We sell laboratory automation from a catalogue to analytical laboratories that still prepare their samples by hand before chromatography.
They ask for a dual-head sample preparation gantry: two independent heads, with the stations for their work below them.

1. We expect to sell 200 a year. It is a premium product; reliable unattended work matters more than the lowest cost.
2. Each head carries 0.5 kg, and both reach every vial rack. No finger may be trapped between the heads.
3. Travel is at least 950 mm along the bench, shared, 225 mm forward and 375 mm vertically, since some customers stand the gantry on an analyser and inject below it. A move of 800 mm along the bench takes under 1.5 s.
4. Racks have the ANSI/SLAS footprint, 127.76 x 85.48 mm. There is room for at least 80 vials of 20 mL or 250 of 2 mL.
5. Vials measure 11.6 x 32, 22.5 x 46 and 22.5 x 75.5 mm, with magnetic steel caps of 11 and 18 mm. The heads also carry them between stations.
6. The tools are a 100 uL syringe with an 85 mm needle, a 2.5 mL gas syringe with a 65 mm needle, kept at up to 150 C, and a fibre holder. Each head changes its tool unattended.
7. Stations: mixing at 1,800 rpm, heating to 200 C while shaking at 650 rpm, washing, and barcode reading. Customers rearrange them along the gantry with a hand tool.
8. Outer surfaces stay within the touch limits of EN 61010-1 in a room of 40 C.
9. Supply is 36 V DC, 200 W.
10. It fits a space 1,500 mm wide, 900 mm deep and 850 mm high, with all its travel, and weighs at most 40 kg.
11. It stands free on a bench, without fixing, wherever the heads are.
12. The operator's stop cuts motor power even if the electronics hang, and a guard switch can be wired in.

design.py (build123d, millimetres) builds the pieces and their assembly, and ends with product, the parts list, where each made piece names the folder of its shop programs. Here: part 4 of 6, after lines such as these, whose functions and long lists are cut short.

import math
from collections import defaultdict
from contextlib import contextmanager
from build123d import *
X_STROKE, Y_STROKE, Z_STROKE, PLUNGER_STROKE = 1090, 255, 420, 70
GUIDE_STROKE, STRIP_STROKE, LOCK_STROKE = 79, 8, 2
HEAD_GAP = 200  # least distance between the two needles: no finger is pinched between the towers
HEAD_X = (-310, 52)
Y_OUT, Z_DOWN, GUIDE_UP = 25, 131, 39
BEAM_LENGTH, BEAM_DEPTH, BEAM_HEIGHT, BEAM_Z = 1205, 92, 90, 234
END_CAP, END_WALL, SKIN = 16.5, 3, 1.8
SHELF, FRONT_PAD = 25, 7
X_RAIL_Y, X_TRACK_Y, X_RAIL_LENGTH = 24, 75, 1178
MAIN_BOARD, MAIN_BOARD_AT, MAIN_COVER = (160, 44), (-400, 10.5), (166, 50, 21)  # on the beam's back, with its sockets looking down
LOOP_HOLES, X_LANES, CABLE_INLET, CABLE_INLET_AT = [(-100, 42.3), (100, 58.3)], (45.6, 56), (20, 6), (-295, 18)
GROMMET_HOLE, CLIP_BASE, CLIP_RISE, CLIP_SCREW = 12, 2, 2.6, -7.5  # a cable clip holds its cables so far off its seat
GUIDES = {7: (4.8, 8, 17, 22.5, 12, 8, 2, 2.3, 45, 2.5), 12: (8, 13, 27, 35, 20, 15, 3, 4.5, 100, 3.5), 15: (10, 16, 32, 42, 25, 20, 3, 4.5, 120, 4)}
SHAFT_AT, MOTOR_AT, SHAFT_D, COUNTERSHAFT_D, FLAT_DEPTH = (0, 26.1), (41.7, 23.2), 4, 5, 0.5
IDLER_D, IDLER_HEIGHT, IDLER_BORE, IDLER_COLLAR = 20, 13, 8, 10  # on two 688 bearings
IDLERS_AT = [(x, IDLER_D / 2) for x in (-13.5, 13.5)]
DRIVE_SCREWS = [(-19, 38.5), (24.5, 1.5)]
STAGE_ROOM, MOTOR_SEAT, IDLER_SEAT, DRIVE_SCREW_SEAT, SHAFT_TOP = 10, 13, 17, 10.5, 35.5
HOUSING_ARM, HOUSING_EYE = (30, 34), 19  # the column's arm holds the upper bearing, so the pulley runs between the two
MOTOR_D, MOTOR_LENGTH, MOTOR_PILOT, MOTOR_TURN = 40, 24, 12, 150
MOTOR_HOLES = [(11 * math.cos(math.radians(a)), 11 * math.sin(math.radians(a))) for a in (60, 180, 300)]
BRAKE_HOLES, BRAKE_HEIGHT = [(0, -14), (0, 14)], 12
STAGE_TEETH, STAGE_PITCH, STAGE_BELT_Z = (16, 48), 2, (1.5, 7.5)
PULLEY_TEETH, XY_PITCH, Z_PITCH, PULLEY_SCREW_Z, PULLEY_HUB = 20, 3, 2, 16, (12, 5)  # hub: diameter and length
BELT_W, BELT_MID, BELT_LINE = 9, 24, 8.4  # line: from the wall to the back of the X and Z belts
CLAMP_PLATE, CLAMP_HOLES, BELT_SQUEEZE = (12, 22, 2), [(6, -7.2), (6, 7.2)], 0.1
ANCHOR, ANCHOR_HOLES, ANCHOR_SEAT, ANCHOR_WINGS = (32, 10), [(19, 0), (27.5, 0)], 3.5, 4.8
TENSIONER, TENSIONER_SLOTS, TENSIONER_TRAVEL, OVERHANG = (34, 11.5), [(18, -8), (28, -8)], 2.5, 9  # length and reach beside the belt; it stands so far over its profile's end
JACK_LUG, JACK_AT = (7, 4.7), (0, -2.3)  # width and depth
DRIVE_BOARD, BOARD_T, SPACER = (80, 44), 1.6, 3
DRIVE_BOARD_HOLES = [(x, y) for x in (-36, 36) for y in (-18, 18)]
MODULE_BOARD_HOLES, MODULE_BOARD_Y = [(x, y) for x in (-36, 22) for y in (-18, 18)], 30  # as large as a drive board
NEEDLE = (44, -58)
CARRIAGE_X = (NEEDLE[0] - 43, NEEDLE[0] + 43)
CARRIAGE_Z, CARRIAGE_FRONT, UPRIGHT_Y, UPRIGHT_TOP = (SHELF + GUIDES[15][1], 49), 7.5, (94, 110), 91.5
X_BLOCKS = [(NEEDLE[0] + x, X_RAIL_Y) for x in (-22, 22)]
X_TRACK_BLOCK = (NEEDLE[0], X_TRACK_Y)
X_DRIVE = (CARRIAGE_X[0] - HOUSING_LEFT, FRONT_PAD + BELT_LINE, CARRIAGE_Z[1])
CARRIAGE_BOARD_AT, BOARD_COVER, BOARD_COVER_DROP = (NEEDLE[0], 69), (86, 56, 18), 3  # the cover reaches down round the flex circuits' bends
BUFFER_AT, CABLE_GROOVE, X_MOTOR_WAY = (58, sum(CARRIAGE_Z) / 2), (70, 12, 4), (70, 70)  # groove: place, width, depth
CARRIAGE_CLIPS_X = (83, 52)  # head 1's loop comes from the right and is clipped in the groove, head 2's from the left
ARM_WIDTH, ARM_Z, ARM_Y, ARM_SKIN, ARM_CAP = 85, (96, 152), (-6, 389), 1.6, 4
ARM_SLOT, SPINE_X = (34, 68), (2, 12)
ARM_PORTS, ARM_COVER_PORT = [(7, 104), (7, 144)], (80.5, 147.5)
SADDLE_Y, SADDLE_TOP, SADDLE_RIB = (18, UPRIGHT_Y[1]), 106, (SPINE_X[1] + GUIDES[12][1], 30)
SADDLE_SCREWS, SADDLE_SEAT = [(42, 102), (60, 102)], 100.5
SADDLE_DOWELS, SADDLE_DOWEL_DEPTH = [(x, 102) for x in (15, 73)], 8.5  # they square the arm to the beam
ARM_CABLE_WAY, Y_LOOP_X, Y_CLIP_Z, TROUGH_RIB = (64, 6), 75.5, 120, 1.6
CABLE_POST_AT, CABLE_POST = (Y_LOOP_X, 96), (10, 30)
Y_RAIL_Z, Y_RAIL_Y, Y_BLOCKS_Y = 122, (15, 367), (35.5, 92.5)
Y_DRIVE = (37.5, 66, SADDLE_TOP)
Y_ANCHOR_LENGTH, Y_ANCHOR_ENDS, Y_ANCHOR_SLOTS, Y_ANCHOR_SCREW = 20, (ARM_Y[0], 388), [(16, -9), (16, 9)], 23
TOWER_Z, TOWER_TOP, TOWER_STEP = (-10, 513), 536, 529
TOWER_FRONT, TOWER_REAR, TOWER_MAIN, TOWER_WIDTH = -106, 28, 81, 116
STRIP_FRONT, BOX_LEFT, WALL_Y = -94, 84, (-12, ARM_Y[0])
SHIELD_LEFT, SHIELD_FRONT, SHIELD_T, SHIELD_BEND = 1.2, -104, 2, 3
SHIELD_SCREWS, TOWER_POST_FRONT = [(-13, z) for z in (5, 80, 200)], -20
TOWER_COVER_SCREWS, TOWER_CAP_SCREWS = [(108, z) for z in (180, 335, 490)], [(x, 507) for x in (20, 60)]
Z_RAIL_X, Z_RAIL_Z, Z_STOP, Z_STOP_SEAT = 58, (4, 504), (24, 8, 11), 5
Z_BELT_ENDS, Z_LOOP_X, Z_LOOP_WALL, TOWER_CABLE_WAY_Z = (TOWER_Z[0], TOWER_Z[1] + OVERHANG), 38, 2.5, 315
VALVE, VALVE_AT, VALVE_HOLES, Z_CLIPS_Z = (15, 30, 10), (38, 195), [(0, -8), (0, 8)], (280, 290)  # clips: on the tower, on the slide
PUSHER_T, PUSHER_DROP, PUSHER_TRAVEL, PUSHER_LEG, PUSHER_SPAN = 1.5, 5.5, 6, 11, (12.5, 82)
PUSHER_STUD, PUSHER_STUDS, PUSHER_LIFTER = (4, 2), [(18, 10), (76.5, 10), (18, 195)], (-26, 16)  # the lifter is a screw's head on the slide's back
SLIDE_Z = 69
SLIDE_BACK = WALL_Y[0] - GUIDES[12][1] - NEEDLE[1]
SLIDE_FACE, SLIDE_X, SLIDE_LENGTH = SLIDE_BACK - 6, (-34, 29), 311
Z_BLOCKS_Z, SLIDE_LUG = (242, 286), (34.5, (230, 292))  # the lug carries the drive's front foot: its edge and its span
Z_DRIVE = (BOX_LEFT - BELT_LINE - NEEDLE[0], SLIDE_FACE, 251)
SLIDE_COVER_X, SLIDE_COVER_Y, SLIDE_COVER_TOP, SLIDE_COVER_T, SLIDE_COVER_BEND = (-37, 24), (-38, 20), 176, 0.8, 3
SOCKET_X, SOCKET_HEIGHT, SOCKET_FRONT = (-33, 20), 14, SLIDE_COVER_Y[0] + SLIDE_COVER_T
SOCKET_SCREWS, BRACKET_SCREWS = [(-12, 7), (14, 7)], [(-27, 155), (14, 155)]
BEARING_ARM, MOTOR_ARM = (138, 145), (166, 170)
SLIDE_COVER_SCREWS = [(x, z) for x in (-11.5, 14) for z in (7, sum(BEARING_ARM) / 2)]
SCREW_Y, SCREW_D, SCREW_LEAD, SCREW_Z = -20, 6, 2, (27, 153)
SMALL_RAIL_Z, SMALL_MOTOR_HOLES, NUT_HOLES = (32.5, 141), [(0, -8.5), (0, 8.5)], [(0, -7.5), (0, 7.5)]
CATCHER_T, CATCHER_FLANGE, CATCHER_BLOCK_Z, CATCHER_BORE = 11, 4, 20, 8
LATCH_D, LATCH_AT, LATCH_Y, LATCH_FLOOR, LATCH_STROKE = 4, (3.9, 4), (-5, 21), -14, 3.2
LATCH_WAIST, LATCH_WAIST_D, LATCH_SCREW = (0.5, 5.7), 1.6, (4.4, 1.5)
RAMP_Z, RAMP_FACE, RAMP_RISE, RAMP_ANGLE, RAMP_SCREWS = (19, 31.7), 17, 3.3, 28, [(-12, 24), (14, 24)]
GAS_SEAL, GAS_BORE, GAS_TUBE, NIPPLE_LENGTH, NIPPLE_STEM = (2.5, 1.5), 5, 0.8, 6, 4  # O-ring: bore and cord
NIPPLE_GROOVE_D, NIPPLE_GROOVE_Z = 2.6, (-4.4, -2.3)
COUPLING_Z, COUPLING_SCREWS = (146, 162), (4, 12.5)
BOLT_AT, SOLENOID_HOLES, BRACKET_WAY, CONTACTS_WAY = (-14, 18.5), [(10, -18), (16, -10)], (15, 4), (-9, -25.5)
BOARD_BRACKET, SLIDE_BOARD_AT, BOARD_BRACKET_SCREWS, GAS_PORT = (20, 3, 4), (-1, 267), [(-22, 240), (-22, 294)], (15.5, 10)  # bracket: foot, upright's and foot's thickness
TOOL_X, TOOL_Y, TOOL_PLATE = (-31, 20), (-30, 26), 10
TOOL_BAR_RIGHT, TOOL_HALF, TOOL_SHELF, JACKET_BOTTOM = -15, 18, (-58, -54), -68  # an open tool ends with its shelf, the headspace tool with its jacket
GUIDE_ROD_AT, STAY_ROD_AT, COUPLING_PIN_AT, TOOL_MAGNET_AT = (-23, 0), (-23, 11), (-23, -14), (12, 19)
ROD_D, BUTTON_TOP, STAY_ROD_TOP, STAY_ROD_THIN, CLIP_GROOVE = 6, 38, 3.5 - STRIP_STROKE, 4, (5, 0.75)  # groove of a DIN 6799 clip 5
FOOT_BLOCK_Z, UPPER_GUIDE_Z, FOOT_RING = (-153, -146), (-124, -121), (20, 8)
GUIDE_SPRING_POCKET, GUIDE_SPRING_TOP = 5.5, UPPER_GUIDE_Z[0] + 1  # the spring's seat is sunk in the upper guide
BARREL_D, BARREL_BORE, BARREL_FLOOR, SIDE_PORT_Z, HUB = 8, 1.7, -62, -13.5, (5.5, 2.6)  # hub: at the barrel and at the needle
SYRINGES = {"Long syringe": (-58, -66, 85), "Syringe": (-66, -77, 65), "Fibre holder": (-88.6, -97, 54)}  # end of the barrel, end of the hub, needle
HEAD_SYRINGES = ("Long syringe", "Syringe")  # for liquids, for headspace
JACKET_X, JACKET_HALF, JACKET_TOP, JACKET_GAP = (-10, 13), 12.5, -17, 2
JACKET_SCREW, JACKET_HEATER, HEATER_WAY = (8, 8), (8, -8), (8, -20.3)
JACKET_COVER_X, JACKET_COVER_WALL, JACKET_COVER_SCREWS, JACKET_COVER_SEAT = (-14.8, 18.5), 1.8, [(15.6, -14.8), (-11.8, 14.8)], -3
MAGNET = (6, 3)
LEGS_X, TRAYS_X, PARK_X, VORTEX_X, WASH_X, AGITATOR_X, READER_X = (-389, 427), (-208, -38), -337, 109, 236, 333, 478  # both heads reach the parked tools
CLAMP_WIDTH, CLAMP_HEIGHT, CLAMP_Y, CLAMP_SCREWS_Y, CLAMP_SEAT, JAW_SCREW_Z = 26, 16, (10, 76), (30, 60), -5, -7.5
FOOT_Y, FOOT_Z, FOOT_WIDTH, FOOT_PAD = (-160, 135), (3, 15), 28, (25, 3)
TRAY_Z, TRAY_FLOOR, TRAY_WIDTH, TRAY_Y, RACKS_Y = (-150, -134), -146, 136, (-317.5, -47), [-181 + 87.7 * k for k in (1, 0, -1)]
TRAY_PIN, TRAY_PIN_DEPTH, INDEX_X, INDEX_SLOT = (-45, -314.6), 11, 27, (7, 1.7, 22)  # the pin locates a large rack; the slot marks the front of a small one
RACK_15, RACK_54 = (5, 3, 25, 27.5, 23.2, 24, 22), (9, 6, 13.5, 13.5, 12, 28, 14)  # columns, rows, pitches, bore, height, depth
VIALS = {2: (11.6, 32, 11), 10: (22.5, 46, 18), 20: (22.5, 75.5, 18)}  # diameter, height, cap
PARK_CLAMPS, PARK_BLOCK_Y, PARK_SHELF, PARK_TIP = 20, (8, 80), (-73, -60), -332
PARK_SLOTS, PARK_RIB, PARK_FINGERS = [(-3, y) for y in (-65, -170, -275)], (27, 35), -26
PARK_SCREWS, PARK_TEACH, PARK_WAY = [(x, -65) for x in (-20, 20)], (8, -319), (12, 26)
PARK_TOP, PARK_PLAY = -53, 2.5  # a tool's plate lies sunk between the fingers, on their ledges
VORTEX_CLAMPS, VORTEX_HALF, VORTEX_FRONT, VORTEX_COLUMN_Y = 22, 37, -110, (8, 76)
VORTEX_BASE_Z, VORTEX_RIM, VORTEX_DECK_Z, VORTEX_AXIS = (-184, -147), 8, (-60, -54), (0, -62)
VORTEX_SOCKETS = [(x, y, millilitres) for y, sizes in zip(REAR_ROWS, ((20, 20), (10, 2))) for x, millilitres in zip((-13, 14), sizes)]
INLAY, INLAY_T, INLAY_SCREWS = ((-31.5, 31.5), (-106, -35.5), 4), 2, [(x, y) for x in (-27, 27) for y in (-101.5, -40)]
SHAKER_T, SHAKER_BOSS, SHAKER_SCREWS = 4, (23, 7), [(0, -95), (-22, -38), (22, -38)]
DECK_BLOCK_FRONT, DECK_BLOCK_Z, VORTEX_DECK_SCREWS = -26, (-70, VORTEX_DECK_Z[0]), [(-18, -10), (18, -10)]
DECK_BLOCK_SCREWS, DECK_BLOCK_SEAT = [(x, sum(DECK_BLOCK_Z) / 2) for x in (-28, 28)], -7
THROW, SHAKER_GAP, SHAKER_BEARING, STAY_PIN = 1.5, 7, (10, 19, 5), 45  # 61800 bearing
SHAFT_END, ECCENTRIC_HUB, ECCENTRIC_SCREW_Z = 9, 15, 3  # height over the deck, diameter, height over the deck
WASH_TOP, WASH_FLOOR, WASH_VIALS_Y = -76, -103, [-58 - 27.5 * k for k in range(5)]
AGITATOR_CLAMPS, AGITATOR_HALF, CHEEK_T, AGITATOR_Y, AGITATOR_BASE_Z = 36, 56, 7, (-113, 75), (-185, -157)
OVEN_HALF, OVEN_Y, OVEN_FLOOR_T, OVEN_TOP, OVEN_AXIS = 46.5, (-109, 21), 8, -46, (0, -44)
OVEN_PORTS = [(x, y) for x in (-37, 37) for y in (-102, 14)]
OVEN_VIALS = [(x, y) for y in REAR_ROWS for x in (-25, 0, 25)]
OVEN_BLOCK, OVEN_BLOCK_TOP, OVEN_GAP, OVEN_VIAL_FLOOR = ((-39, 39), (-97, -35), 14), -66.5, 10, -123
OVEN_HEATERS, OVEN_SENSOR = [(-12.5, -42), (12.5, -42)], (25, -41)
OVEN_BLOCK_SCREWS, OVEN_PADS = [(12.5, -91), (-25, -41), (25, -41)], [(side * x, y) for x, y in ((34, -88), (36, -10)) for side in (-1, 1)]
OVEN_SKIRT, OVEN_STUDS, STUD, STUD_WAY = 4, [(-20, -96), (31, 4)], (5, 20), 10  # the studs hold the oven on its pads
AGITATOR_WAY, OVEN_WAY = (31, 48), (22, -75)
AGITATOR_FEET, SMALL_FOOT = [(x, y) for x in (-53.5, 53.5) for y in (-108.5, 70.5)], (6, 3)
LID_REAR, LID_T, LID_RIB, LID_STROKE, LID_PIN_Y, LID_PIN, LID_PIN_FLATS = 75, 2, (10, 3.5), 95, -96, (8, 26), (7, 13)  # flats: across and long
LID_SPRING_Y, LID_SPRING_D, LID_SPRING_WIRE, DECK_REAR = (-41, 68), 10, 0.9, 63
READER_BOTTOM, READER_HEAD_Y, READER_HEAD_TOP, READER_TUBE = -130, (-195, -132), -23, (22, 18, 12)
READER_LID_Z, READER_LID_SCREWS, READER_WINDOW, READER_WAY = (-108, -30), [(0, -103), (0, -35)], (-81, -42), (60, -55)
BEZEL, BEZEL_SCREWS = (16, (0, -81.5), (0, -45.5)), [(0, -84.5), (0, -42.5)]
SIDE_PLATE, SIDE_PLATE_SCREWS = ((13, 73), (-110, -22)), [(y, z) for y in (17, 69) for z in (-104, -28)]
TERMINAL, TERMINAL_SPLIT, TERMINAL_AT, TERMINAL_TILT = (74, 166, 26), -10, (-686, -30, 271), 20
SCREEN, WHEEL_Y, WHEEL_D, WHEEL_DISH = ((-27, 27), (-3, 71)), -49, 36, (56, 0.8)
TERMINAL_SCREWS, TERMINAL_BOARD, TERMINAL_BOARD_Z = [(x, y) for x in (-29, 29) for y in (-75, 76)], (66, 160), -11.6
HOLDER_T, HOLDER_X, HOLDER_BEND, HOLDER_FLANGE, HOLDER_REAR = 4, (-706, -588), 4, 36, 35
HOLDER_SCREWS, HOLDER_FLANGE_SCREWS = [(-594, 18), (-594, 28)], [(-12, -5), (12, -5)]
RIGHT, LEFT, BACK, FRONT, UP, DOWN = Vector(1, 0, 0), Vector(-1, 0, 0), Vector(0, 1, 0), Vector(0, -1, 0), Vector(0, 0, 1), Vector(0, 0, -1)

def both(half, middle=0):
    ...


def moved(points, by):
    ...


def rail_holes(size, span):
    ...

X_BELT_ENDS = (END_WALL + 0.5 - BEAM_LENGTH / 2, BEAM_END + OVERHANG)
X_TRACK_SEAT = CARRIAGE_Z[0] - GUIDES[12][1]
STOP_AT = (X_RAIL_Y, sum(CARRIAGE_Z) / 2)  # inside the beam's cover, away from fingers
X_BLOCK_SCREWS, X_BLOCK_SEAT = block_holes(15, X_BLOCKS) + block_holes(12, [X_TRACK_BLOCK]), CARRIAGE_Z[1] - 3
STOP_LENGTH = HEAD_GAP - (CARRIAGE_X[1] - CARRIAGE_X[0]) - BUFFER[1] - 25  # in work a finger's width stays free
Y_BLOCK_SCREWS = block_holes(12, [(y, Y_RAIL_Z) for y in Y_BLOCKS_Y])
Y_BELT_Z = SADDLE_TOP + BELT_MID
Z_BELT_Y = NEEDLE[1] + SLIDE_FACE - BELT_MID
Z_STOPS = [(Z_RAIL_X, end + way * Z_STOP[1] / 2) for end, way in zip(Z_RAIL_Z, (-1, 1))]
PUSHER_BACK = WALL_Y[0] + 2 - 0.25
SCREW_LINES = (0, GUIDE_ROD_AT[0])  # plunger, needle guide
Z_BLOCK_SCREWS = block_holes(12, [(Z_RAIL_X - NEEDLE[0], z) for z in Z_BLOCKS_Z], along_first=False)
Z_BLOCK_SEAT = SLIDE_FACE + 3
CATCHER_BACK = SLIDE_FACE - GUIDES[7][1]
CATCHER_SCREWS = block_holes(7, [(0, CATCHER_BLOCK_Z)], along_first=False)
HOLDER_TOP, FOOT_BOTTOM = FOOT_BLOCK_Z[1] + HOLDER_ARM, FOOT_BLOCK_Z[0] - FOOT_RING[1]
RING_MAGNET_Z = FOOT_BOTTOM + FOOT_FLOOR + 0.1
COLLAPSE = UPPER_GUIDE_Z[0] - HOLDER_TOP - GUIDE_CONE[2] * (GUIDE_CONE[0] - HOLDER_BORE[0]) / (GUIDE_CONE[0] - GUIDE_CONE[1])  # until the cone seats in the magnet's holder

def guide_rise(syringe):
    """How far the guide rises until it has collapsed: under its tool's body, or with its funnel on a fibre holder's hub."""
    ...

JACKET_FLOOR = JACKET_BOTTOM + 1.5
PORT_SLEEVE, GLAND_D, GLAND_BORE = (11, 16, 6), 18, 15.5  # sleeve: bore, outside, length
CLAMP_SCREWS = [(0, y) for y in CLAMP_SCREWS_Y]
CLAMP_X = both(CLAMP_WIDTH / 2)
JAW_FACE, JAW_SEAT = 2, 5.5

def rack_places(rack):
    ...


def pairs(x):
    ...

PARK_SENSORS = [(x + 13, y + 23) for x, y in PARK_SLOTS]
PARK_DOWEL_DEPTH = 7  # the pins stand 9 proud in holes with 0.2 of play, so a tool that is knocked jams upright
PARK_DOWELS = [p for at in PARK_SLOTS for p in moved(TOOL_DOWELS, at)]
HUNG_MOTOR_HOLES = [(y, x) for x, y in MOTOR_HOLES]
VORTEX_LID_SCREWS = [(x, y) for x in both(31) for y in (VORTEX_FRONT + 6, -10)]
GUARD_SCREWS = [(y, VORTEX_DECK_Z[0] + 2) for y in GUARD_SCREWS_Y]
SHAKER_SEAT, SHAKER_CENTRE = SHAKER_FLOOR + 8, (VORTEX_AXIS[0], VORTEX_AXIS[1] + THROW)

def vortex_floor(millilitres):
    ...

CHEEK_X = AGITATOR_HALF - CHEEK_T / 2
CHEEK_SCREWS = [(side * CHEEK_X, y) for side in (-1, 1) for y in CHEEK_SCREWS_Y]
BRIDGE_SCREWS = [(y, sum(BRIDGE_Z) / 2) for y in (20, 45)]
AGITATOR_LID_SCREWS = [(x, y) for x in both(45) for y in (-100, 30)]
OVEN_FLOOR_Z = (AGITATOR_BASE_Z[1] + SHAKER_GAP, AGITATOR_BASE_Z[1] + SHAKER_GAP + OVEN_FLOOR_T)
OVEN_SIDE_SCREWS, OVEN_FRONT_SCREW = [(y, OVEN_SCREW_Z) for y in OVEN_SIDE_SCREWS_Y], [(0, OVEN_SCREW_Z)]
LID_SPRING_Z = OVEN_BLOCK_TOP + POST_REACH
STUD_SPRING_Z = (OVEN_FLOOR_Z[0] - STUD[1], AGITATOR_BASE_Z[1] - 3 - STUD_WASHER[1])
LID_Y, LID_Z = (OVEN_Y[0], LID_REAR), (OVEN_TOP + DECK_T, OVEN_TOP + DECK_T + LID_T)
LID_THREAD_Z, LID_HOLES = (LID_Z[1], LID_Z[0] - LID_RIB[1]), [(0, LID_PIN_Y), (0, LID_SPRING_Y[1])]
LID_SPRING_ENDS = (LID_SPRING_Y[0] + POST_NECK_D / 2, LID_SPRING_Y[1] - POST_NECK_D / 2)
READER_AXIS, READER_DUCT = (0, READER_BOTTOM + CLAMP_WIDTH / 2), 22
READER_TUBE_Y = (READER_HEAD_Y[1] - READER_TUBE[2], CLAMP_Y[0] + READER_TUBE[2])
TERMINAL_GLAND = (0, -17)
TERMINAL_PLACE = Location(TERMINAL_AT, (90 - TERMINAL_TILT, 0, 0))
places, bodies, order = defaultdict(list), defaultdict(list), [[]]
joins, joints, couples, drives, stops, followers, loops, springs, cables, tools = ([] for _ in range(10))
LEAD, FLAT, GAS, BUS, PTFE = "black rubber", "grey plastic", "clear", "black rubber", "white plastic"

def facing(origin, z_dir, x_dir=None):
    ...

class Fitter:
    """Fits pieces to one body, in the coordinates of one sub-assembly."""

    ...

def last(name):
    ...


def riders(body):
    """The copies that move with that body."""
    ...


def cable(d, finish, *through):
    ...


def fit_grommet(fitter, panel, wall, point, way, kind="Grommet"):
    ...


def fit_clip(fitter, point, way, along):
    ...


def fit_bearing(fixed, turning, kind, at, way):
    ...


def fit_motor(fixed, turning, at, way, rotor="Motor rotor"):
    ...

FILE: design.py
def fit_drive(drive, axis, label, brake=False):
    """Motor, 3:1 belt stage, pulley and idlers on their housing; gives the copies that couple it to its axis."""
    name = f"{axis} drive"
    motor_place = Pos(*MOTOR_AT, MOTOR_SEAT) * Rot(0, 0, MOTOR_TURN)
    shaft, rotor = drive.joint("hinge", f"{axis} shaft", (*SHAFT_AT, 13), UP), drive.joint("hinge", f"{axis} rotor", (*MOTOR_AT, 20), UP)
    with drive.group(name, path=[UP * 51, BACK * 8, UP * 40]):
        housing = drive.fit("Drive housing", UP)
        pulley = shaft.fit(f"{label} pulley", BACK, Pos(*SHAFT_AT))
        # The upper bearing is pressed on to the shaft on the bench, by its inner ring. A sleeve that bears on both rings then presses it into the housing's
        # arm, which a fork backs, and the lower one into the housing and on to the shaft, whose upper end stands on the anvil.
        with drive.group(f"{axis} countershaft", UP):
            countershaft = shaft.fit("Countershaft", UP, Pos(*SHAFT_AT))
            upper = fit_bearing(drive, shaft, "Drive", facing((*SHAFT_AT, HOUSING_ARM[1] + 1), DOWN), UP)
        lower = fit_bearing(drive, shaft, "Drive", facing((*SHAFT_AT, STAGE_ROOM - 1), UP), DOWN)
        for outer, inner in (upper, lower):
            joins.extend([[outer, housing, "press"], [inner, countershaft, "press"]])
        large = shaft.fit("Stage wheel", DOWN, Pos(*SHAFT_AT), glue=countershaft)
        stage_belt = drive.copy("Stage belt")
        drive.wind(stage_belt)
        with drive.group(f"{axis} motor", UP, 45):
            motor = fit_motor(drive, rotor, motor_place, UP, "Z motor rotor" if brake else "Motor rotor")
            small = rotor.fit("Stage pinion", DOWN, Pos(*MOTOR_AT) * Rot(0, 0, MOTOR_TURN), glue=motor[1])
        drive.within(motor_place).screws("Button screw M3x8", DOWN, STAGE_ROOM - MOTOR_SEAT, MOTOR_HOLES)
        shaft.screws("Set screw M3x4", BACK, SHAFT_AT[1] + COUNTERSHAFT_D / 2 - FLAT_DEPTH + 4, [(0, PULLEY_SCREW_Z)], 12)
        idlers = []
        for k, at in enumerate(IDLERS_AT, 1):
            roller = drive.joint("hinge", f"{axis} idler {k}", (*at, BELT_MID), UP)
            idlers.append(roller.copy("Idler roller", Pos(*at, IDLER_SEAT)))
            drive.put([drive.copy("Idler sleeve", Pos(*at, IDLER_SEAT)), idlers[-1]], UP, 30)
        drive.screws("Cap screw M4x20", UP, IDLER_SEAT + IDLER_HEIGHT, IDLERS_AT)
        if brake:
            on_motor = motor_place * Pos(0, 0, MOTOR_LENGTH)
            disc = rotor.copy("Brake disc", on_motor)
            drive.put([drive.copy("Brake body", on_motor), disc], UP, 30)
            joins.append([disc, motor[1], "glue"])
            drive.within(on_motor).screws("Cap screw M2.5x16", UP, BRAKE_HEIGHT, BRAKE_HOLES)
    drive.screws("Cap screw M4x16", UP, DRIVE_SCREW_SEAT, DRIVE_SCREWS)
    couples.append({"follows": f"{axis} rotor", "drive": f"{axis} shaft", "between": [small, large], "belt": stage_belt})
    return motor, pulley, idlers


def fit_belt(fixed, drive, axis, name, middle, label, parts, sense, rating):
    """Lays the fixed belt through its drive and clamps both ends; sense is the way the drive travels along its own x."""
    (motor, pulley, idlers), pitch = parts, Z_PITCH if label == "Z" else XY_PITCH
    line = fixed.within(middle)
    if name == "X belt" and places[name]:
        belt = "X belt-1"
    else:
        belt = line.copy(name)
        line.wind(belt)
        for side in (-1, 1):
            end = line.within(facing((side * BELT_LENGTHS[name] / 2, -BELT_SQUEEZE, 0), BACK, LEFT * side))
            end.fit("Belt clamp", UP, travel=10)
            end.screws("Button screw M3x6", UP, CLAMP_PLATE[2], CLAMP_HOLES, 15)
    bight = drive.copy(f"{label} belt bight")
    drive.wind(bight)
    carried = bight if drive.body == axis else belt  # X and Z carry their drives along the belt; Y carries its belt through the drive
    couples.append({"follows": f"{axis} shaft", "drive": axis, "ratio": sense * 360 / (PULLEY_TEETH * pitch), "between": [pulley, carried], "unit": True})
    couples.extend({"follows": f"{axis} idler {k}", "drive": axis, "between": [idler, belt], "friction": True} for k, idler in enumerate(idlers, 1))
    force = MOTOR_TORQUE * STAGE_TEETH[1] / STAGE_TEETH[0] * 0.9 * 2000 * math.pi / (PULLEY_TEETH * pitch)
    drives.append({"joint": axis, "by": motor, "rated": round(force), "peak": round(OVERLOAD * force), **rating})


def fit_anchor(on_wall, name):
    on_wall.fit(name, UP, travel=20)
    on_wall.screws("Button screw M3x8", UP, ANCHOR_SEAT, ANCHOR_HOLES)


def tighten(tensioner):
    """With the belt clamped, the jack screw draws it to 100 N, and the tensioner is locked."""
    tensioner.screws("Set screw M3x10", LEFT, OVERHANG - 10, [JACK_AT], 15)
    tensioner.screws("Cap screw M3x8", UP, ANCHOR_SEAT, TENSIONER_SLOTS)


MOTOR_TORQUE, SMALL_MOTOR_TORQUE, OVERLOAD = 0.12, 0.045, 1.6  # N m, rated; peak over rated, as the boards limit it
BELT_LENGTHS = {"X belt": X_BELT_ENDS[1] - X_BELT_ENDS[0], "Y belt": Y_ANCHOR_ENDS[1] - Y_ANCHOR_ENDS[0], "Z belt": Z_BELT_ENDS[1] - Z_BELT_ENDS[0]}


def fit_rail(fitter, name, size, span, at):
    rail = fitter.within(at)
    copy = rail.fit(name, UP, Pos(sum(span) / 2, 0, 0), 30)
    screw = {7: "Cap screw M2x6", 12: "Cap screw M3x8", 15: "Cap screw M3x10"}[size]
    rail.screws(screw, UP, GUIDES[size][0] - GUIDES[size][7], [(x, 0) for x in rail_holes(size, span)])
    return copy


def fit_board(fitter, name="Drive board", holes=DRIVE_BOARD_HOLES, cover=False):
    """A board on spacers; origin on its underside."""
    fitter.fit_all("Spacer", UP, [Pos(*p, -SPACER) for p in holes], 20)
    fitter.fit(name, UP, travel=30)
    if cover:
        fitter.fit("Board cover", UP, travel=30)
    fitter.screws("Cap screw M3x12" if cover else "Cap screw M3x10", UP, BOARD_T + 2 * cover, holes)


PLUNGERS = {"Long syringe": "Plunger", "Syringe": "Headspace plunger", "Fibre holder": "Fibre plunger"}


def fit_heater(tool, name):
    """The headspace tool's jacket in its cover, and the gas way to the syringe's side port."""
    with tool.group(f"{name} jacket", DOWN, 70):
        tool.fit("Jacket cover", UP)
        tool.fit("Jacket washer", UP, Pos(*JACKET_SCREW, JACKET_FLOOR))
        jacket = tool.fit("Heater jacket", UP)
        tool.screws("Button screw M3x8", DOWN, JACKET_BOTTOM, [JACKET_SCREW])
        tool.fit("Jacket heater", UP, Pos(*JACKET_HEATER, JACKET_TOP - 32), glue=jacket)  # set in ceramic cement
        tool.fit("Port sleeve", UP)
    tool.screws("Cap screw M2x12", UP, JACKET_COVER_SEAT, JACKET_COVER_SCREWS)
    tool.fit("Lead bush", UP, Pos(*HEATER_WAY, -TOOL_PLATE), 15, glue=last("Headspace body"))
    for x in both(0.55, JACKET_HEATER[0]):  # the heater's two leads; its Pt1000's thinner pair runs with them
        cable(1, PTFE, tool.via(((x, JACKET_HEATER[1], JACKET_TOP), UP), ((x, -15, JACKET_TOP + 3), FRONT), *[((x, HEATER_WAY[1], z), UP) for z in (-TOOL_PLATE, -2)]))
    to_sleeve = [((GAS_PORT[0], 5, SIDE_PORT_Z), FRONT), *[((x, 0, SIDE_PORT_Z), LEFT) for x in (GLAND_D / 2 + 2, PORT_SLEEVE[1] / 2 - 1.5)]]
    cable(GAS_TUBE, GAS, tool.via(*[((*GAS_PORT, z), DOWN) for z in (-NIPPLE_LENGTH - 1, -TOOL_PLATE)], *to_sleeve))


def fit_tool(tool, name, moving, needle, raised=0):
    """Builds a liquid, headspace or fibre tool; moving gives the bodies of its plunger and its guide."""
    hangs, heated = max(STRIP_STROKE - raised, 0), needle == "Syringe"
    plunger, guide = (tool.within(Pos(0, 0, z), body) for z, body in zip((0, raised), moving))
    stay = guide.joint("slide", f"{name} stripper", (*STAY_ROD_AT, TOOL_SHELF[0] / 2 - raised), UP, range=(-hangs, STRIP_STROKE - hangs)).within(Pos(0, 0, hangs))
    upper = stay.joint("slide", f"{name} upper guide", (*GUIDE_ROD_AT, UPPER_GUIDE_Z[0]), UP, range=(-COLLAPSE, 0))
    body = tool.fit("Headspace body" if heated else "Tool body", UP)
    tool.fit("Coupling pin", UP, Pos(*COUPLING_PIN_AT), press=body)
    magnet = tool.fit("Magnet", UP, Pos(*TOOL_MAGNET_AT, -MAGNET[1]), glue=body)
    if heated:
        fit_heater(tool, name)
    tool.fit("Contact strip", UP, glue=body)
    tool.put([tool.copy(needle), plunger.copy(PLUNGERS[needle])], UP, 170)
    tool.fit("Syringe nut", UP)
    with tool.group(f"{name} guide", DOWN, 160):
        foot = guide.fit("Guide foot", UP)
        guide.fit("Foot ring", DOWN, Pos(0, 0, FOOT_BLOCK_Z[0]), glue=foot)
        with stay.group(f"{name} stay", UP, 40):
            holder = stay.fit("Magnet holder", UP)
            stay.fit("Ring magnet", DOWN, Pos(0, 0, RING_MAGNET_Z), glue=holder)
            spring = stay.fit("Guide spring", UP, Pos(*STAY_ROD_AT, HOLDER_TOP))
            cone_guide = upper.fit("Upper guide", UP)
            stay_rod = stay.fit("Stay rod", UP, Pos(*STAY_ROD_AT), glue=holder)
        rod = guide.fit("Guide rod", UP, Pos(*GUIDE_ROD_AT), glue=foot)
    stay_clip = stay.fit("Rod clip", BACK, Pos(*STAY_ROD_AT, -STRIP_STROKE) * Rot(0, 0, 90), 12, snap=stay_rod)
    guide.fit("Rod clip", LEFT, Pos(*GUIDE_ROD_AT) * Rot(0, 0, 180), 12, snap=rod)
    followers.append({"joint": stay.body, "between": [stay_clip, body], "toward": -1})
    springs.append({"copy": spring, "from": [stay.body, stay.point(*STAY_ROD_AT, HOLDER_TOP)], "to": [upper.body, upper.point(*STAY_ROD_AT, GUIDE_SPRING_TOP)]})
    followers.append({"joint": upper.body, "between": [cone_guide, body if needle in HEAD_SYRINGES else last(needle)], "toward": 1})
    return body, magnet


def fit_catcher(carrier):
    """A catcher with its sprung latch; gives the latch."""
    x, z = LATCH_AT
    latch = carrier.joint("slide", f"{carrier.body} latch", (x, 0, z), FRONT, range=(0, LATCH_STROKE))
    with carrier.group(f"{carrier.body} catcher", FRONT):
        carrier.fit("Catcher", FRONT)
        spring = carrier.fit("Latch spring", BACK, facing((x, LATCH_FLOOR, z), BACK))
        pin = latch.fit("Latch", BACK, facing((x, 0, z), BACK))
        keeper, = carrier.screws("Cap screw M2x6", UP, CATCHER_T, [LATCH_SCREW])
    carrier.screws("Cap screw M2x6", FRONT, CATCHER_BACK - CATCHER_FLANGE, CATCHER_SCREWS)
    springs.append({"copy": spring, "from": [carrier.body, carrier.point(x, LATCH_FLOOR, z)], "to": [latch.body, latch.point(x, LATCH_Y[0], z)]})
    stops.extend({"joint": latch.body, "at": at, "between": [pin, keeper]} for at in (0, LATCH_STROKE))
    return pin


SLIDE_BOARD = facing((SLIDE_X[0] + BOARD_BRACKET[1] + SPACER, *SLIDE_BOARD_AT), RIGHT, DOWN)
CARRIAGE_BOARD = facing((CARRIAGE_BOARD_AT[0], UPRIGHT_Y[1] + SPACER, CARRIAGE_BOARD_AT[1]), BACK, LEFT)

def fit_slide(slide, n):
    """Plate, lead screw drives and tool socket; gives the socket's magnet, and how bolt and latches stand aside for the tool."""
    lines, aside = [], {}
    slide.fit("Slide plate", FRONT)
    slide.screws("Cap screw M4x6", BACK, SLIDE_BACK, [PUSHER_LIFTER])
    fit_clip(slide, (Z_LOOP_X - NEEDLE[0], SLIDE_BACK, Z_CLIPS_Z[1]), BACK, DOWN)
    slide.fit("Release ramp", FRONT)
    slide.screws("Sunk screw M3x12", BACK, SLIDE_BACK, RAMP_SCREWS)
    stroke = min(GUIDE_STROKE, math.floor(guide_rise(HEAD_SYRINGES[n - 1])))
    # These are the ranges with a tool coupled; the 6.5 further down that release it are left out
    for x, axis, top, span in zip(SCREW_LINES, (f"plunger {n}", f"guide {n}"), (BUTTON_TOP, BUTTON_TOP + GUIDE_UP), ((0, PLUNGER_STROKE), (-GUIDE_UP, stroke - GUIDE_UP))):
        carrier = slide.joint("slide", axis, (x, SLIDE_FACE - 4, top), UP, range=span, after={f"z {n}": Z_DOWN}).within(Pos(x, 0, top - CATCHER_BORE))
        spindle = slide.joint("hinge", f"{axis} screw", (x, SCREW_Y, BEARING_ARM[0]), UP).within(Pos(x, SCREW_Y, 0))
        fit_rail(slide, "Small rail", 7, SMALL_RAIL_Z, facing((x, SLIDE_FACE, 0), FRONT, UP))
        carrier.fit("Block 7", UP, facing((0, SLIDE_FACE, CATCHER_BLOCK_Z), FRONT, UP), 110)
        aside[fit_catcher(carrier)] = list(FRONT * LATCH_STROKE)
        pair = [carrier.copy("Lead nut", Pos(0, SCREW_Y, CATCHER_T)), spindle.copy("Lead screw")]
        slide.put(pair, UP, 90)
        carrier.screws("Cap screw M2x10", UP, CATCHER_T + 3, moved(NUT_HOLES, (0, SCREW_Y)))
        couples.append({"follows": spindle.body, "drive": axis, "ratio": -360 / SCREW_LEAD, "between": pair[::-1], "unit": True})
        lines.append((axis, spindle, pair[1]))
    with slide.group(f"screw drive {n}", UP):
        bracket = slide.fit("Screw bracket", UP)
        slide.fit("Bracket bush", UP, Pos(*BRACKET_WAY), glue=bracket)
        for axis, spindle, screw in lines:
            fixed = spindle.within(body=slide.body)
            for z, way in ((BEARING_ARM[0] - 1, UP), (BEARING_ARM[1] + 1, DOWN)):
                outer, inner = fit_bearing(fixed, spindle, "Screw", facing((0, 0, z), way), -way)
                joins.extend([[outer, bracket, "press"], [inner, screw, "press"]])
            spindle.fit("Coupling", FRONT, Pos(0, 0, COUPLING_Z[0]))
            motor = [fixed.copy("Small stator", Pos(0, 0, MOTOR_ARM[1])), spindle.copy("Small rotor", Pos(0, 0, MOTOR_ARM[1]))]
            fixed.put(motor, UP)
            fixed.screws("Cap screw M2x8", DOWN, MOTOR_ARM[0], SMALL_MOTOR_HOLES, 45)
            force = SMALL_MOTOR_TORQUE * 0.45 * 2000 * math.pi / SCREW_LEAD
            drives.append({"joint": axis, "by": motor, "rated": round(force), "peak": round(OVERLOAD * force), "speed": 200})
    slide.screws("Sunk screw M4x12", BACK, SLIDE_BACK, BRACKET_SCREWS)
    for _, spindle, _ in lines:
        spindle.screws("Set screw M3x4", FRONT, -5.5, [(0, COUPLING_Z[0] + z) for z in COUPLING_SCREWS])
    with slide.group(f"slide board {n}", FRONT):
        slide.fit("Board bracket", FRONT)
        fit_board(slide.within(SLIDE_BOARD))
    slide.screws("Sunk screw M3x10", BACK, SLIDE_BACK, BOARD_BRACKET_SCREWS)
    bolt = slide.joint("slide", f"lock {n}", (-5, *BOLT_AT), RIGHT, range=(0, LOCK_STROKE))
    with slide.group(f"tool socket {n}", DOWN):
        socket = slide.fit("Tool socket", UP)
        magnet = slide.fit("Magnet", DOWN, Pos(*TOOL_MAGNET_AT), glue=socket)
        slide.fit("Contact block", DOWN, glue=socket)
        slide.fit("Lead bush", UP, Pos(*CONTACTS_WAY, SOCKET_HEIGHT - 8), glue=socket)
        slide.fit("Gas nipple", DOWN, Pos(*GAS_PORT), press=socket)
        slide.fit("Gas seal", DOWN, Pos(*GAS_PORT, sum(NIPPLE_GROOVE_Z) / 2))
        lock = [slide.copy("Lock solenoid"), bolt.copy("Lock bolt")]
        slide.put(lock, RIGHT)
        slide.screws("Cap screw M2x10", DOWN, 7, SOLENOID_HOLES)
    slide.screws("Sunk screw M4x12", BACK, SLIDE_BACK, SOCKET_SCREWS)
    drives.append({"joint": bolt.body, "by": lock, "rated": 1.5, "peak": 3, "speed": 100})  # held, and pulling in from 2 mm with 30 W; both less its spring
    return magnet, {lock[1]: list(RIGHT * LOCK_STROKE), **aside}


LID_TOUCH = PUSHER_BACK - Y_OUT - LID_PIN_Y + LID_PIN_FLATS[0] / 2  # where a lowered pusher meets the pin of the shut lid


def carriage_clip(n):
    return CARRIAGE_CLIPS_X[n - 1], X_LANES[n - 1], CARRIAGE_Z[0] + CABLE_GROOVE[2] * (n == 1)


def fit_carriage(beam, n):
    x = HEAD_X[n - 1]
    left, right = both(X_STROKE / 2, -x - NEEDLE[0])
    aside = {"x 2": X_STROKE / 2 - HEAD_X[1] - NEEDLE[0]} if n == 1 else {"x 1": -X_STROKE / 2 - HEAD_X[0] - NEEDLE[0]}
    passing = {f"z {k}": Z_DOWN for k in (1, 2)}  # over the modules
    span = (left, right - HEAD_GAP) if n == 1 else (left + HEAD_GAP, right)
    carriage = beam.joint("slide", f"x {n}", (x + NEEDLE[0], X_RAIL_Y, SHELF + 7), RIGHT, range=span, after={**passing, **aside}).within(Pos(x, 0, 0))
    way = LEFT if n == 1 else RIGHT
    for at in sorted(X_BLOCKS, reverse=n == 1):
        carriage.fit("Block 15", way, Pos(*at, SHELF), 600)
    carriage.fit("Block 12", way, Pos(*X_TRACK_BLOCK, X_TRACK_SEAT), 600)
    with carriage.group(f"carriage {n}", UP):
        body = carriage.fit("Carriage", UP)
        fit_clip(carriage, carriage_clip(n), DOWN, RIGHT)
    carriage.screws("Cap screw M3x8", UP, X_BLOCK_SEAT, X_BLOCK_SCREWS)
    carriage.fit_all("Dowel 4x12", UP, [Pos(*p, UPRIGHT_TOP - SADDLE_DOWEL_DEPTH) for p in SADDLE_DOWELS], press=body)
    if n == 1:
        on_end = carriage.within(facing((CARRIAGE_X[1], *STOP_AT), RIGHT))
        on_end.fit("Buffer", UP, facing((0, 0, STOP_LENGTH), DOWN), glue=on_end.fit("Stop post", UP))
    fit_board(carriage.within(CARRIAGE_BOARD), cover=True)
    drive = carriage.within(Pos(*X_DRIVE))
    return carriage, drive, fit_drive(drive, carriage.body, "XY")


def fit_arm(carriage, n):
    arm = carriage.joint("slide", f"y {n}", (SPINE_X[1] + 4, 60, Y_RAIL_Z), FRONT, range=(-Y_OUT, Y_STROKE - Y_OUT), after={f"z {n}": Z_DOWN}).within(Pos(0, -Y_OUT, 0))
    carriage.fit("Saddle", UP)
    carriage.screws("Cap screw M5x20", UP, SADDLE_SEAT, SADDLE_SCREWS)
    with arm.group(f"arm spine {n}", LEFT, 40):
        arm.fit("Arm spine", LEFT)
        fit_rail(arm, "Y rail", 12, Y_RAIL_Y, facing((SPINE_X[1], 0, Y_RAIL_Z), RIGHT, BACK))
        for y in Y_BLOCKS_Y:
            carriage.fit("Block 12", BACK, facing((SPINE_X[1], y, Y_RAIL_Z), RIGHT, BACK), 380)
        for end, way in zip(Y_ANCHOR_ENDS, (BACK, FRONT)):
            on_spine = arm.within(facing((SPINE_X[1], end, Y_BELT_Z), RIGHT, way))
            anchor = on_spine.fit("Arm anchor", UP)
            on_spine.screws("Cap screw M3x12", UP, 7.5, Y_ANCHOR_SLOTS)
            on_spine.fit("Buffer", RIGHT, facing((Y_ANCHOR_LENGTH, 0, 15), LEFT), 10, glue=anchor)
    carriage.screws("Sunk screw M3x8", RIGHT, SADDLE_RIB[1], Y_BLOCK_SCREWS)
    drive = carriage.within(facing(Y_DRIVE, UP, FRONT))
    parts = fit_drive(drive, arm.body, "XY")
    fit_belt(arm, drive, arm.body, "Y belt", facing((Y_DRIVE[0], sum(Y_ANCHOR_ENDS) / 2, Y_BELT_Z), UP, FRONT), "XY", parts, -1, {"speed": 250})
    carriage.fit("Cable post", UP, Pos(*CABLE_POST_AT, SADDLE_TOP))
    fit_clip(carriage, (Y_LOOP_X, CABLE_POST_AT[1] + CLIP_SCREW, SADDLE_TOP + CABLE_POST[1]), UP, FRONT)
    fit_grommet(arm, 2, arm.fit("Arm cover", BACK, travel=420), (*ARM_CABLE_WAY, ARM_Z[1]), UP, "Flex grommet")
    arm.fit("Arm cap", BACK, Pos(0, ARM_Y[1], 0))
    arm.screws("Button screw M4x16", BACK, ARM_Y[1] + ARM_CAP, ARM_PORTS + [ARM_COVER_PORT])
    return arm


def tip(head):
    _, root, needle = SYRINGES[HEAD_SYRINGES[head - 1]]
    return root - needle


def fit_tower(arm, n):
    off_deck = {f"x {n}": both(X_STROKE / 2, -HEAD_X[n - 1] - NEEDLE[0])[n - 1]}
    slide = arm.joint("slide", f"z {n}", (Z_RAIL_X, WALL_Y[0] - 4, 380), UP, range=(Z_DOWN - Z_STROKE, Z_DOWN), after=off_deck).within(Pos(*NEEDLE, SLIDE_Z))
    with arm.group(f"tower spine {n}", FRONT):
        spine = arm.fit("Tower spine", FRONT)
        fit_rail(arm, "Z rail", 12, Z_RAIL_Z, facing((Z_RAIL_X, WALL_Y[0], 0), FRONT, UP))
        for z in Z_BLOCKS_Z:
            arm.fit("Block 12", UP, facing((Z_RAIL_X, WALL_Y[0], SLIDE_Z + z), FRONT, UP), 240, slide.body)
        anchor, tensioner = (arm.within(facing((BOX_LEFT, Z_BELT_Y, end), LEFT, way)) for end, way in zip(Z_BELT_ENDS, (UP, DOWN)))
        arm.fit_all("Z stop", FRONT, [facing((x, WALL_Y[0], z), FRONT, RIGHT) for x, z in Z_STOPS], 20)
        arm.screws("Cap screw M3x10", FRONT, WALL_Y[0] - Z_STOP_SEAT, Z_STOPS)
        fit_grommet(arm, 2.5, spine, (Z_LOOP_X, WALL_Y[1], TOWER_CABLE_WAY_Z), BACK, "Flex grommet")
        fit_clip(arm, (Y_LOOP_X, WALL_Y[1], Y_CLIP_Z), BACK, UP)
        fit_clip(arm, (Z_LOOP_X, WALL_Y[1] - Z_LOOP_WALL, Z_CLIPS_Z[0]), FRONT, DOWN)
        arm.fit("Gas valve", BACK, facing((VALVE_AT[0], WALL_Y[1], VALVE_AT[1]), BACK, LEFT))
        arm.screws("Cap screw M2x12", BACK, WALL_Y[1] + VALVE[2], moved(VALVE_HOLES, VALVE_AT))
    arm.screws("Cap screw M4x25", FRONT, TOWER_POST_FRONT, ARM_PORTS)
    arm.screws("Cap screw M4x16", FRONT, WALL_Y[0] + 2, [ARM_COVER_PORT, (Y_ANCHOR_SCREW, Y_BELT_Z)])
    x, z = PUSHER_STUDS[0]
    pusher = arm.joint("slide", f"pusher {n}", (x, PUSHER_BACK - PUSHER_T / 2, z), UP, range=(0, PUSHER_TRAVEL))
    blade = pusher.fit("Lid pusher", FRONT)
    studs = arm.fit_all("Pusher stud", FRONT, [facing((x, WALL_Y[0] + 2, z), FRONT) for x, z in PUSHER_STUDS], 20)
    stops.extend({"joint": pusher.body, "at": at, "between": [blade, studs[0]]} for at in (0, PUSHER_TRAVEL))
    fit_anchor(anchor, "Z belt anchor")
    with slide.group(f"slide {n}", FRONT, 110):
        socket_magnet, aside = fit_slide(slide, n)
    followers.append({"joint": pusher.body, "between": [blade, last("Cap screw M4x6")], "toward": -1})
    slide.screws("Cap screw M3x6", FRONT, Z_BLOCK_SEAT, Z_BLOCK_SCREWS)
    drive = slide.within(facing(Z_DRIVE, FRONT, UP))
    parts = fit_drive(drive, slide.body, "Z", brake=True)
    tensioner.fit("Z belt tensioner", UP, travel=20)
    fit_belt(arm, drive, slide.body, "Z belt", facing((NEEDLE[0] + Z_DRIVE[0], Z_BELT_Y, sum(Z_BELT_ENDS) / 2), FRONT, UP), "Z", parts, 1, {"speed": 600, "brake": True})
    tighten(tensioner)
    slide.fit("Slide cover", FRONT, travel=80)
    slide.screws("Button screw M3x6", FRONT, SLIDE_COVER_Y[0], SLIDE_COVER_SCREWS)
    with slide.group(f"tool {n}", DOWN, 90):
        body, magnet = fit_tool(slide, f"tool {n}", (f"plunger {n}", f"guide {n}"), HEAD_SYRINGES[n - 1], GUIDE_UP)
    order[-1][-1]["aside"] = aside
    joins.append([socket_magnet, magnet, "magnet"])
    tools.append({"on": body, "at": slide.point(0, 0, tip(n)), "payload_kg": 0.5})
    arm.fit("Shield", LEFT, travel=100)
    arm.screws("Button screw M3x8", LEFT, SHIELD_LEFT, SHIELD_SCREWS)
    arm.fit("Tower cover", UP, travel=560)
    arm.screws("Button screw M3x6", BACK, WALL_Y[1] + SKIN, TOWER_COVER_SCREWS)
    arm.fit("Tower cap", UP, Pos(0, 0, TOWER_Z[1]))
    arm.screws("Tapping screw 2.2x9.5", BACK, TOWER_REAR, TOWER_CAP_SCREWS)
    return slide


@contextmanager
def clamped(beam, name, x, clamps=(0,), aside=None):
    """A module is built with its clamp blocks, hooked behind the dovetail, and drawn tight by its jaws."""
    module = beam.within(Pos(x, 0, 0))
    with module.group(name, path=[BACK * 1.5, DOWN * 30]):
        yield module
        module.fit_all("Clamp block", UP, [Pos(c, 0, 0) for c in clamps])
        module.screws("Cap screw M4x20", UP, CLAMP_SEAT, [(c, y) for c in clamps for y in CLAMP_SCREWS_Y])
    order[-1][-1].update({"aside": aside} if aside else {})
    jaws = [module.copy("Clamp jaw", Pos(c, 0, 0)) for c in clamps]
    order[-1].append({"put": jaws, "path": [list(FRONT * 2.9), list(DOWN * 3.5), list(FRONT * 20)]})
    module.screws("Cap screw M4x16", FRONT, JAW_SEAT, [(c, JAW_SCREW_Z) for c in clamps], 20)


def fit_vials(fitter, millilitres, points, floor, stand, cap=None):
    """Stands capped vials in their places."""
    cap = cap or f"Cap {VIALS[millilitres][2]}"
    vials = [fitter.copy(f"Vial {millilitres} mL", Pos(*p, floor)) for p in points]
    caps = [fitter.copy(cap, Pos(*p, floor + VIALS[millilitres][1])) for p in points]
    fitter.put(vials, UP, 80)
    fitter.put(caps, UP, 15)
    joins.extend([vial, stand, "rests"] for vial in vials)
    joins.extend([top, vial, "crimp"] for top, vial in zip(caps, vials))  # the 18 mm caps screw or snap on


def fit_shaker_motor(module, name, axis, top, speed, **more):
    """Motor and stay pin in a deck; gives the rotor's body and the one that it shakes."""
    base = bodies[module.body][-1]
    rotor = module.joint("hinge", f"{name} rotor", (*axis, top - 10), UP, **more)
    shaker = rotor.joint("hinge", f"{name} shaker", (axis[0], axis[1] + THROW, top + SHAKER_GAP + 2), UP)
    motor = fit_motor(module, rotor, facing((*axis, top - 3), DOWN, BACK), DOWN)
    module.screws("Sunk screw M3x8", UP, top, moved(HUNG_MOTOR_HOLES, axis))
    module.fit("Dowel 4x20", UP, Pos(axis[0], axis[1] + STAY_PIN, top - 9), press=base)
    loops.append({"between": [shaker.body, module.body], "type": "slot", "at": module.point(axis[0], axis[1] + STAY_PIN, top + SHAKER_GAP + 2), "axis": list(UP), "along": list(BACK)})
    drives.append({"joint": rotor.body, "by": motor, "rated": MOTOR_TORQUE, "peak": OVERLOAD * MOTOR_TORQUE, "speed": 6 * speed})
    return rotor.within(Pos(*axis, top)), shaker


def fit_shaker_bearing(rotor, shaker, seat):
    """Pressed into the loose plate or floor by its outer ring; gives the inner one."""
    on_journal = rotor.within(Pos(0, THROW, SHAKER_GAP))
    inner, outer = on_journal.copy("Shaker inner ring"), on_journal.copy("Shaker outer ring", body=shaker.body)
    shaker.put([inner, outer], DOWN, 15)
    joins.append([outer, seat, "press"])
    return inner


def lock_eccentric(rotor):
    rotor.screws("Set screw M3x4", RIGHT, SHAFT_D / 2 - FLAT_DEPTH + 4, [(0, ECCENTRIC_SCREW_Z)], 10)


def module_board(module, top):
    return module.within(facing((0, MODULE_BOARD_Y, top - 11 - SPACER), DOWN, BACK))


def fit_legs(beam):
    for n, x in enumerate(LEGS_X, 1):
        with clamped(beam, f"leg {n}", x) as leg:
            floor = leg.within(Pos(0, 0, -BEAM_Z))
            foot = floor.fit("Foot", UP)
            floor.fit_all("Foot pad", DOWN, [Pos(0, y, FOOT_Z[0]) for y in (FOOT_Y[0] + 13, FOOT_Y[1] - 13)], glue=foot)
            leg.fit("Leg", UP)
            floor.screws("Cap screw M4x16", DOWN, FOOT_Z[0] + 5, CLAMP_SCREWS)

def fit_modules(beam):
    for n, (x, load) in enumerate(zip(TRAYS_X, ((10, 10, 2), (10, 20, 20))), 1):
        with clamped(beam, f"tray holder {n}", x) as holder:
            tray = holder.fit("Tray", UP)
            holder.fit("Dowel 3x16", UP, Pos(*TRAY_PIN, TRAY_Z[1] - TRAY_PIN_DEPTH), press=tray)
            holder.fit("Tray post", UP)
            holder.screws("Cap screw M4x20", DOWN, TRAY_Z[0] + 6, CLAMP_SCREWS)
            for y, millilitres in zip(RACKS_Y, load):
                kind = RACK_54 if millilitres == 2 else RACK_15
                rack = holder.fit(f"Rack {kind[0] * kind[1]}", UP, Pos(0, y, TRAY_FLOOR), rests=tray)
                fit_vials(holder, millilitres, moved(rack_places(kind), (0, y)), TRAY_FLOOR + kind[5] - kind[6], rack)
    with clamped(beam, "park station", PARK_X, both(PARK_CLAMPS)) as park:
        arm = park.fit("Park arm", UP)
        park.fit_all("Park sensor", DOWN, [Pos(*p, PARK_SHELF[0]) for p in PARK_SENSORS], glue=arm)
        park.fit_all("Locating pin", UP, [Pos(*p, PARK_SHELF[1] - PARK_DOWEL_DEPTH) for p in PARK_DOWELS], press=arm)
        park.fit("Teach disc", UP, Pos(*PARK_TEACH, PARK_TOP), glue=arm)
        fit_grommet(park, 2.5, park.fit("Park block", BACK), (*PARK_WAY, PARK_SHELF[0] - 5), DOWN)
        park.screws("Cap screw M5x20", BACK, PARK_BLOCK_Y[0] + 8, PARK_SCREWS)
    for n, at, needle in ((1, PARK_SLOTS[0], "Syringe"), (2, PARK_SLOTS[2], "Fibre holder")):
        rise = guide_rise(needle)
        tool = park.within(Pos(*at, PARK_SHELF[1] + TOOL_PLATE))
        guide = tool.joint("slide", f"parked guide {n}", (*GUIDE_ROD_AT, TOOL_SHELF[0] / 2), UP, range=(0, rise), holds_by="load")  # hangs on its clip until a head lifts it
        with tool.group(f"parked tool {n}", path=[UP * 10, LEFT * 60]):
            body = fit_tool(tool, f"parked tool {n}", (None, guide.body), needle)[0]
        joins.append([body, arm, "rests"])
        stops.append({"joint": guide.body, "at": 0, "between": [last("Rod clip"), body]})
        stops.append({"joint": guide.body, "at": rise, "between": [last("Upper guide"), body if needle in HEAD_SYRINGES else last(needle)]})
    with clamped(beam, "vortex mixer", VORTEX_X, both(VORTEX_CLAMPS), aside=dict.fromkeys(riders("z 2"), list(UP * 30))) as vortex:  # head 2's needle is raised meanwhile
        vortex.fit("Vortex base", UP)
        rotor, shaker = fit_shaker_motor(vortex, "vortex", VORTEX_AXIS, VORTEX_BASE_Z[1], 2000, after={"z 2": Z_DOWN})
        with shaker.group("shaker plate", UP):
            rotor.fit("Eccentric", DOWN, press=fit_shaker_bearing(rotor, shaker, shaker.fit("Shaker plate", UP)))
        lock_eccentric(rotor)
        block = shaker.fit("Vortex shaker", UP)
        shaker.screws("Cap screw M3x12", UP, SHAKER_SEAT, SHAKER_SCREWS)
        for name, (x, y, _) in zip(("Wide sleeve", "Narrow sleeve"), VORTEX_SOCKETS[2:]):
            shaker.fit(name, UP, Pos(x, y, 0), press=block)
        vortex.fit("Vortex column", UP)
        vortex.screws("Cap screw M4x16", DOWN, VORTEX_BASE_Z[1] - 7, pairs(VORTEX_CLAMPS))
        fit_board(module_board(vortex, VORTEX_BASE_Z[1]), "Module board", MODULE_BOARD_HOLES)
        vortex.fit("Vortex bottom", DOWN, Pos(0, 0, VORTEX_BASE_Z[0] - 1.5))
        vortex.screws("Button screw M3x8", DOWN, VORTEX_BASE_Z[0] - 1.5, VORTEX_LID_SCREWS)
        vortex.fit("Deck block", UP)
        vortex.screws("Cap screw M3x20", FRONT, DECK_BLOCK_SEAT, DECK_BLOCK_SCREWS)
        vortex.fit("Vortex deck", UP)
        vortex.screws("Sunk screw M4x12", UP, VORTEX_DECK_Z[1], VORTEX_DECK_SCREWS)
        vortex.fit("Deck inlay", UP)
        vortex.screws("Sunk screw M3x6", UP, VORTEX_DECK_Z[1], INLAY_SCREWS)
        vortex.fit("Vortex guard", FRONT, travel=110)
        for way, x in zip((LEFT, RIGHT), both(VORTEX_HALF)):
            vortex.screws("Cap screw M2x6", way, x, GUARD_SCREWS)
        fit_vials(shaker, 20, [VORTEX_SOCKETS[0][:2]], vortex_floor(20), block)  # while it is mixed, the head's foot stays on its cap and holds it down
    with clamped(beam, "wash station", WASH_X) as wash:
        holder = wash.fit("Wash holder", UP)
        wash.fit("Wash post", UP)
        wash.screws("Cap screw M4x20", DOWN, WASH_TOP - 8, CLAMP_SCREWS)
        fit_vials(wash, 10, [(0, y) for y in WASH_VIALS_Y], WASH_FLOOR, holder, "Wash cap")
    with clamped(beam, "agitator", AGITATOR_X, both(AGITATOR_CLAMPS)) as agitator:
        base = agitator.fit("Agitator base", UP)
        rotor, oven = fit_shaker_motor(agitator, "agitator", OVEN_AXIS, AGITATOR_BASE_Z[1], 750)
        rotor.fit("Oven eccentric", UP)
        lock_eccentric(rotor)
        agitator.fit_all("Glide pad", UP, [Pos(*p, AGITATOR_BASE_Z[1]) for p in OVEN_PADS], press=base)
        fit_board(module_board(agitator, AGITATOR_BASE_Z[1]), "Module board", MODULE_BOARD_HOLES)
        with oven.group("oven", UP):
            fit_shaker_bearing(rotor, oven, oven.fit("Oven floor", UP))
            oven.fit("Oven mat", UP)
            oven.fit_all("Oven spacer", UP, [Pos(*p, OVEN_FLOOR_Z[1]) for p in OVEN_BLOCK_SCREWS], 110)
            block = oven.fit("Oven block", UP, travel=110)
            oven.screws("Sunk screw M3x25", DOWN, OVEN_FLOOR_Z[0], OVEN_BLOCK_SCREWS)
            oven.fit_all("Cartridge heater", UP, [Pos(*p, OVEN_BLOCK_TOP - 50) for p in OVEN_HEATERS], glue=block)  # heaters and probe are set in ceramic cement
            oven.fit("Oven sensor", UP, Pos(*OVEN_SENSOR, OVEN_BLOCK_TOP - 32), glue=block)
            oven.fit("Spring post", UP, Pos(0, LID_SPRING_Y[0], OVEN_BLOCK_TOP))
            oven.fit("Oven insulation", UP, travel=110)
            wall = oven.fit("Oven wall", UP, travel=110)
            oven.fit("Warning sign", FRONT, facing((0, OVEN_Y[0], OVEN_TOP - 30), FRONT, RIGHT), 20, glue=wall)
            fit_grommet(oven, 2, wall, (OVEN_WAY[0], OVEN_Y[1], OVEN_WAY[1]), BACK)
            oven.screws("Button screw M3x8", FRONT, OVEN_Y[0], OVEN_FRONT_SCREW)
            for way, x in zip((LEFT, RIGHT), both(OVEN_HALF)):
                oven.screws("Button screw M3x8", way, x, OVEN_SIDE_SCREWS)
            spring = oven.fit("Lid spring", BACK, facing((0, LID_SPRING_ENDS[0], LID_SPRING_Z), BACK), 80)
            fit_vials(oven, 20, OVEN_VIALS[1:2], OVEN_VIAL_FLOOR, block)
            oven.fit_all("Vial riser", UP, [Pos(*p, OVEN_VIAL_FLOOR) for p in OVEN_VIALS[3:]], 80, rests=block)
            deck = oven.fit("Oven deck", UP)
            oven.screws("Sunk screw M4x16", UP, LID_Z[0], OVEN_PORTS)
            lid = oven.joint("slide", "agitator lid", (0, OVEN_AXIS[1], LID_Z[0]), BACK, range=(0, LID_STROKE))
            lid.fit("Oven lid", FRONT, travel=190)
            pin = lid.fit("Lid pin", UP, Pos(0, LID_PIN_Y, LID_Z[1]))
            lid.fit("Spring post", DOWN, facing((0, LID_SPRING_Y[1], LID_THREAD_Z[1]), DOWN), 30)
        springs.append({"copy": spring, **{end: [on.body, on.point(0, y, LID_SPRING_Z)] for end, on, y in zip(("from", "to"), (oven, lid), LID_SPRING_ENDS)}})
        oven.fit_all("Stud washer", DOWN, [Pos(*p, STUD_SPRING_Z[1]) for p in OVEN_STUDS], 30)
        oven.fit_all("Stud spring", DOWN, [Pos(*p, STUD_SPRING_Z[0]) for p in OVEN_STUDS], 30)
        oven.fit_all("Oven stud", DOWN, [facing((*p, OVEN_FLOOR_Z[0]), DOWN) for p in OVEN_STUDS], 40)
        stops.extend({"joint": lid.body, "at": at, "between": [pin, deck]} for at in (0, LID_STROKE))
        agitator.fit_all("Agitator cheek", UP, [Pos(x, 0, 0) for x in both(CHEEK_X)])
        agitator.screws("Cap screw M4x20", DOWN, AGITATOR_BASE_Z[1] - 10, CHEEK_SCREWS)
        agitator.fit("Agitator bottom", DOWN, Pos(0, 0, AGITATOR_BASE_Z[0] - 1.5))
        agitator.screws("Button screw M3x8", DOWN, AGITATOR_BASE_Z[0] - 1.5, AGITATOR_LID_SCREWS)
        agitator.fit_all("Small foot", DOWN, [Pos(*p, AGITATOR_BASE_Z[0]) for p in AGITATOR_FEET], glue=base)
        agitator.fit("Agitator bridge", UP)
        for way, x in zip((LEFT, RIGHT), both(AGITATOR_HALF)):
            agitator.screws("Button screw M3x12", way, x, BRIDGE_SCREWS)
    with clamped(beam, "barcode reader", READER_X) as reader:
        body = reader.fit("Reader post", UP)
        fit_grommet(reader, 4, body, (CLAMP_X[1], *READER_WAY), RIGHT)
        reader.fit("Side plate", LEFT, facing((CLAMP_X[0] - 1, 0, 0), RIGHT, BACK))
        reader.screws("Cap screw M2x6", LEFT, CLAMP_X[0] - 1, SIDE_PLATE_SCREWS)
        tube = reader.fit("Reader tube", FRONT, facing((0, READER_TUBE_Y[0], READER_AXIS[1]), BACK), glue=body)
        head = reader.fit("Reader head", FRONT, glue=tube)
        reader.fit("Teach disc", UP, Pos(0, sum(READER_HEAD_Y) / 2, READER_HEAD_TOP), glue=head)
        for housing, floor, mouth, way in ((body, CLAMP_Y[0] + 8, CLAMP_Y[1], BACK), (head, READER_HEAD_Y[1] - 8, READER_HEAD_Y[0], FRONT)):
            upright = LEFT if way == BACK else RIGHT
            reader.fit("Scanner", way, facing((0, floor, 0), way, upright), 80, glue=housing)
            reader.fit("Reader lid", way, facing((0, mouth - 1.5 * way.Y, 0), way, upright))
            reader.screws("Button screw M3x8", way, mouth, READER_LID_SCREWS)
            reader.fit("Reader bezel", -way, facing((0, floor - 9 * way.Y, 0), way, upright), 20)
            reader.screws("Cap screw M2x6", -way, floor - 9 * way.Y, BEZEL_SCREWS)


def fit_terminal(beam):
    terminal = Fitter(TERMINAL_PLACE, beam.body)
    wheel = terminal.joint("hinge", "scroll wheel", (0, WHEEL_Y, -2), UP, holds_by="hand")  # the encoder's own detents hold it
    with beam.group("terminal", DOWN, 30):
        front = terminal.fit("Terminal front", UP)
        terminal.fit("Display", DOWN, glue=front)
        terminal.fit("Keypad", DOWN)
        with terminal.group("terminal board", DOWN):
            board = terminal.fit("Terminal board", UP, Pos(0, 0, TERMINAL_BOARD_Z))
            encoder = terminal.copy("Wheel encoder", Pos(0, WHEEL_Y, 0))
            terminal.put([encoder, wheel.copy("Scroll wheel", Pos(0, WHEEL_Y, 0))], UP)
            joins.append([encoder, board, "solder"])
        back = terminal.fit("Terminal back", DOWN)
        terminal.screws("Tapping screw 2.9x9.5", DOWN, TERMINAL_BOARD_Z - 2, TERMINAL_SCREWS)
        terminal.fit("Strain relief", FRONT, facing((TERMINAL_GLAND[0], -TERMINAL[1] / 2, TERMINAL_GLAND[1]), BACK), snap=back)
        beam.fit("Terminal holder", BACK)
        terminal.screws("Tapping screw 2.9x13", DOWN, -TERMINAL[2] - HOLDER_T, HOLDER_FLANGE_SCREWS, 15)
    beam.screws("Button screw M4x12", DOWN, -HOLDER_T, HOLDER_SCREWS)
    return terminal


MAIN_BOARD_PLACE = facing((MAIN_BOARD_AT[0], BEAM_DEPTH + SPACER, MAIN_BOARD_AT[1]), BACK, RIGHT)
